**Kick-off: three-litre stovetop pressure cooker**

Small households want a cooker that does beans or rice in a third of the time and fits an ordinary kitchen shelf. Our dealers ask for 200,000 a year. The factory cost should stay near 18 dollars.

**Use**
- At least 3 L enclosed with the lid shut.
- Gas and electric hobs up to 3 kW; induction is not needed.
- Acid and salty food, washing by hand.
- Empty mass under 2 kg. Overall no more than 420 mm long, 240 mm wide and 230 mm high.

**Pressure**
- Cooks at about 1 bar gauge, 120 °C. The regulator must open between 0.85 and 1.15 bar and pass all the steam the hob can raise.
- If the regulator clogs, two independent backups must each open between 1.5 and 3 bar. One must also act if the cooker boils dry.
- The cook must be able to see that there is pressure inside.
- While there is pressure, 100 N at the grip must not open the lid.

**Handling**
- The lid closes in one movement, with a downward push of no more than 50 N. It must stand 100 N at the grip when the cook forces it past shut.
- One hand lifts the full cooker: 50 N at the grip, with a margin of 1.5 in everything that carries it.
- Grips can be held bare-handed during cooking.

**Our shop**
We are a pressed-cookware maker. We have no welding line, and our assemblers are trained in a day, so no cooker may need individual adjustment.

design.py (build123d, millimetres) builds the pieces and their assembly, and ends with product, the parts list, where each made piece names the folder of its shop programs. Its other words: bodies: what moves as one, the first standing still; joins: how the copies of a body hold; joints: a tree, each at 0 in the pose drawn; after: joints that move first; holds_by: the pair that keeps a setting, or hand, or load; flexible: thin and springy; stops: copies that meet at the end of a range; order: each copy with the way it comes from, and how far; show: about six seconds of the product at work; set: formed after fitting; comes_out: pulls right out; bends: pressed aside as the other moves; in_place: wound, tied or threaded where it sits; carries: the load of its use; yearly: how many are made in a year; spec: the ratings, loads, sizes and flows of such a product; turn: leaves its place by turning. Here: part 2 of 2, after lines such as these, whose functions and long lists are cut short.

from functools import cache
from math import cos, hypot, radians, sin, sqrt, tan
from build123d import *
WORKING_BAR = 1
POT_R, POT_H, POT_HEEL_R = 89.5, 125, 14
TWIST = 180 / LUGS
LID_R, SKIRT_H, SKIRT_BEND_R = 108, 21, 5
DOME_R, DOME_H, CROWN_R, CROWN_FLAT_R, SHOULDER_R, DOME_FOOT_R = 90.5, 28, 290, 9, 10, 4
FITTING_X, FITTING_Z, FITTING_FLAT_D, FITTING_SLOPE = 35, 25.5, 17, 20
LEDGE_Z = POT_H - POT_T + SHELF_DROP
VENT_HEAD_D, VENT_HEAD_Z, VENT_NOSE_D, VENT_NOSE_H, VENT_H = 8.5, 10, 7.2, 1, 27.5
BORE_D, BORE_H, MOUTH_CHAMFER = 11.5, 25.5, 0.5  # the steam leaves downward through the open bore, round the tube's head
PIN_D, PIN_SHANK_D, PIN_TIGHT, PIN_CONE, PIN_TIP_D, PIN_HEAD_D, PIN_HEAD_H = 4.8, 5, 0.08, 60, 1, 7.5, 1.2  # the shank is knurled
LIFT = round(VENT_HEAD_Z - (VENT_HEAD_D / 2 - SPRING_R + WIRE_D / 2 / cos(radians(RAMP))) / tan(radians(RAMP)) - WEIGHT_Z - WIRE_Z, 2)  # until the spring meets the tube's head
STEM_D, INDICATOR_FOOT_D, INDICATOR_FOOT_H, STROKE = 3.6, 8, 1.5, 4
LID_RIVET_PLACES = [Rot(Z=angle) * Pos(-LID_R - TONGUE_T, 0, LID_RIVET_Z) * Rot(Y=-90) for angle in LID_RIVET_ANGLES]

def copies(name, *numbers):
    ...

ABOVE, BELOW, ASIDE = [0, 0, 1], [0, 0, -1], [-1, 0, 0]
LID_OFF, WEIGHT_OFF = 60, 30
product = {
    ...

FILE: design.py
    "joints": [
        # A hand holds only the lifted lid: the gasket's friction keeps it shut, and no stop ends its turn at the open place
        {"name": "lid", "type": "turn-slide", "on": "pot", "moves": "lid", "at": [0, 0, POT_H], "axis": ABOVE, "range": {"turn": [0, TWIST], "slide": [0, LID_OFF]},
         "after": {"lid.turn": TWIST}, "comes_out": True, "holds_by": "hand"},
        # Steam lifts the weight by LIFT at most; beyond that a hand pulls it off past its spring. Weight and indicator also spin freely
        {"name": "weight", "type": "slide", "on": "lid", "moves": "weight", "at": [0, 0, LEDGE_Z + DOME_H + VENT_H - 3], "axis": ABOVE, "range": [0, WEIGHT_OFF], "comes_out": True, "holds_by": "load"},
        {"name": "indicator", "type": "slide", "on": "lid", "moves": "indicator", "at": [FITTING_X, 0, LEDGE_Z + FITTING_Z], "axis": ABOVE, "range": [0, STROKE], "holds_by": "load"},
    ],

    "stops": [{"joint": "lid.turn", "at": 0, "between": ["Lid handle-1", "Pot handle-1"]},
              {"joint": "weight", "at": 0, "between": ["Valve pin-1", "Vent tube-1"]},
              *[{"joint": "indicator", "at": at, "between": ["Indicator pin-1", "Indicator collar-1"]} for at in (0, STROKE)]],
    "bends": [["Retaining spring-1", "Vent tube-1"]],
    "order": [
        {"put": ["Pot-1"]},
        {"put": ["Pot bracket-1"], "from": ASIDE, "travel": 30},
        {"put": copies("Pot rivet", 1, 2), "from": ASIDE, "travel": 20},
        {"group": "guarded", "steps": [
            {"put": ["Pot handle-1"]},
            {"put": ["Flame guard-1"], "from": BELOW, "travel": 40},
            {"put": copies("Guard rivet", 1, 2), "from": [1, 0, 0], "travel": 20}]},
        {"put": ["@guarded"], "from": ASIDE, "travel": 40},
        {"put": copies("Flat washer", 1, 2), "from": ASIDE, "travel": 180},
        {"put": copies("Spring washer", 1, 2), "from": ASIDE, "travel": 180},
        {"put": copies("Pot handle screw", 1, 2), "from": ASIDE, "travel": 180},
        {"group": "lid", "steps": [
            {"put": ["Lid-1"]},
            {"put": ["Lid bracket-1"], "from": ASIDE, "travel": 30},
            *[{"put": copies("Lid rivet", n), "from": list(-Plane(place).z_dir), "travel": 40} for n, place in enumerate(LID_RIVET_PLACES, 1)],
            {"group": "vent", "steps": [{"put": ["Vent tube-1"]}, {"put": ["Vent seal-1"], "from": BELOW, "travel": 20}]},
            {"put": ["@vent"], "from": ABOVE, "travel": 20},
            {"put": ["Vent nut-1"], "from": BELOW, "travel": 50},
            {"group": "relief", "steps": [{"put": ["Relief valve-1"]}, {"put": ["Vent seal-2"], "from": BELOW, "travel": 20}]},
            {"put": ["@relief"], "from": ABOVE, "travel": 20},
            {"put": ["Vent nut-2"], "from": BELOW, "travel": 50},
            {"group": "plug", "steps": [
                {"put": ["Safety plug-1"]},
                {"put": ["Fusible pellet-1"], "in_place": "poured"},
                {"put": ["Plug seal-1"], "from": BELOW, "travel": 20}]},
            {"put": ["@plug"], "from": ABOVE, "travel": 20},
            {"put": ["Plug nut-1"], "from": BELOW, "travel": 50},
            {"group": "indicator", "steps": [{"put": ["Indicator collar-1"]}, {"put": ["Indicator pin-1"], "from": BELOW, "travel": 20}]},
            {"put": ["@indicator"], "from": ABOVE, "travel": 20},
            {"group": "grip", "steps": [{"put": copies("Insert", 1, 2)}, {"put": ["Lid handle-1"], "from": ABOVE, "travel": 50}]},  # moulded over them
            {"put": ["@grip"], "from": ABOVE, "travel": 50},
            {"put": copies("Spring washer", 3, 4), "from": BELOW, "travel": 30},
            {"put": copies("Lid handle screw", 1, 2), "from": BELOW, "travel": 40},
            {"put": ["Gasket-1"], "from": BELOW, "travel": 30}]},  # folded, and tucked in past the shelves
        {"put": ["@lid"], "turn": {"at": [0, 0, 0], "axis": ABOVE, "angle": TWIST}, "from": ABOVE, "travel": 40},
        {"group": "weight", "steps": [
            {"put": ["Weight-1"]},
            {"put": ["Valve pin-1"], "from": ABOVE, "travel": 20},
            {"put": ["Weight cap-1"], "from": ABOVE, "travel": 30},  # moulded over it
            {"put": ["Retaining spring-1"], "in_place": "wound"}]},
        {"put": ["@weight"], "from": ABOVE, "travel": WEIGHT_OFF},
    ],
    "show": [{"move": {"lid.turn": TWIST}, "seconds": 0.8}, {"move": {"lid.slide": LID_OFF}, "seconds": 0.7}, {"move": {"lid.slide": 0}, "seconds": 0.7}, {"move": {"lid.turn": 0}, "seconds": 0.8},
             {"move": {"indicator": STROKE}, "seconds": 0.7}, *[{"move": {"weight": lift}, "seconds": 0.4} for lift in (LIFT, 0, LIFT, 0)], {"move": {"indicator": 0}, "seconds": 0.7},
             *[{"move": {"weight": lift}, "seconds": 0.5} for lift in (WEIGHT_OFF, 0)]],
    "carries": [{"on": ["Pot-1"], "newtons": 30}],
    "spec": {
        "size": [None, 2 * LID_R, None], "celsius": [0, 125],
        "loads": [{"in": "Pot-1", "bar": WORKING_BAR}, {"in": "Lid-1", "bar": WORKING_BAR}, {"on": "Pot handle-1", "newtons": 50, "way": ABOVE, "at": [-190, 0, LEDGE_Z - 7]},
                  {"on": "Lid handle-1", "newtons": 50, "way": BELOW, "at": [-190, 0, LEDGE_Z + 19]}],
        "flows": [{"of": "steam", "bar": WORKING_BAR, "in": [0, 0, POT_H / 2], "out": [0, (VENT_HEAD_D + BORE_D) / 4, LEDGE_Z + DOME_H + VENT_HEAD_Z],
                   "open": {"weight": LIFT, "indicator": STROKE}, "shut": {"weight": 0, "indicator": STROKE}, "bore": round(LIFT * sin(radians(PIN_CONE / 2)), 1)}],  # the width of the ring that the lifted cone opens
    },
}
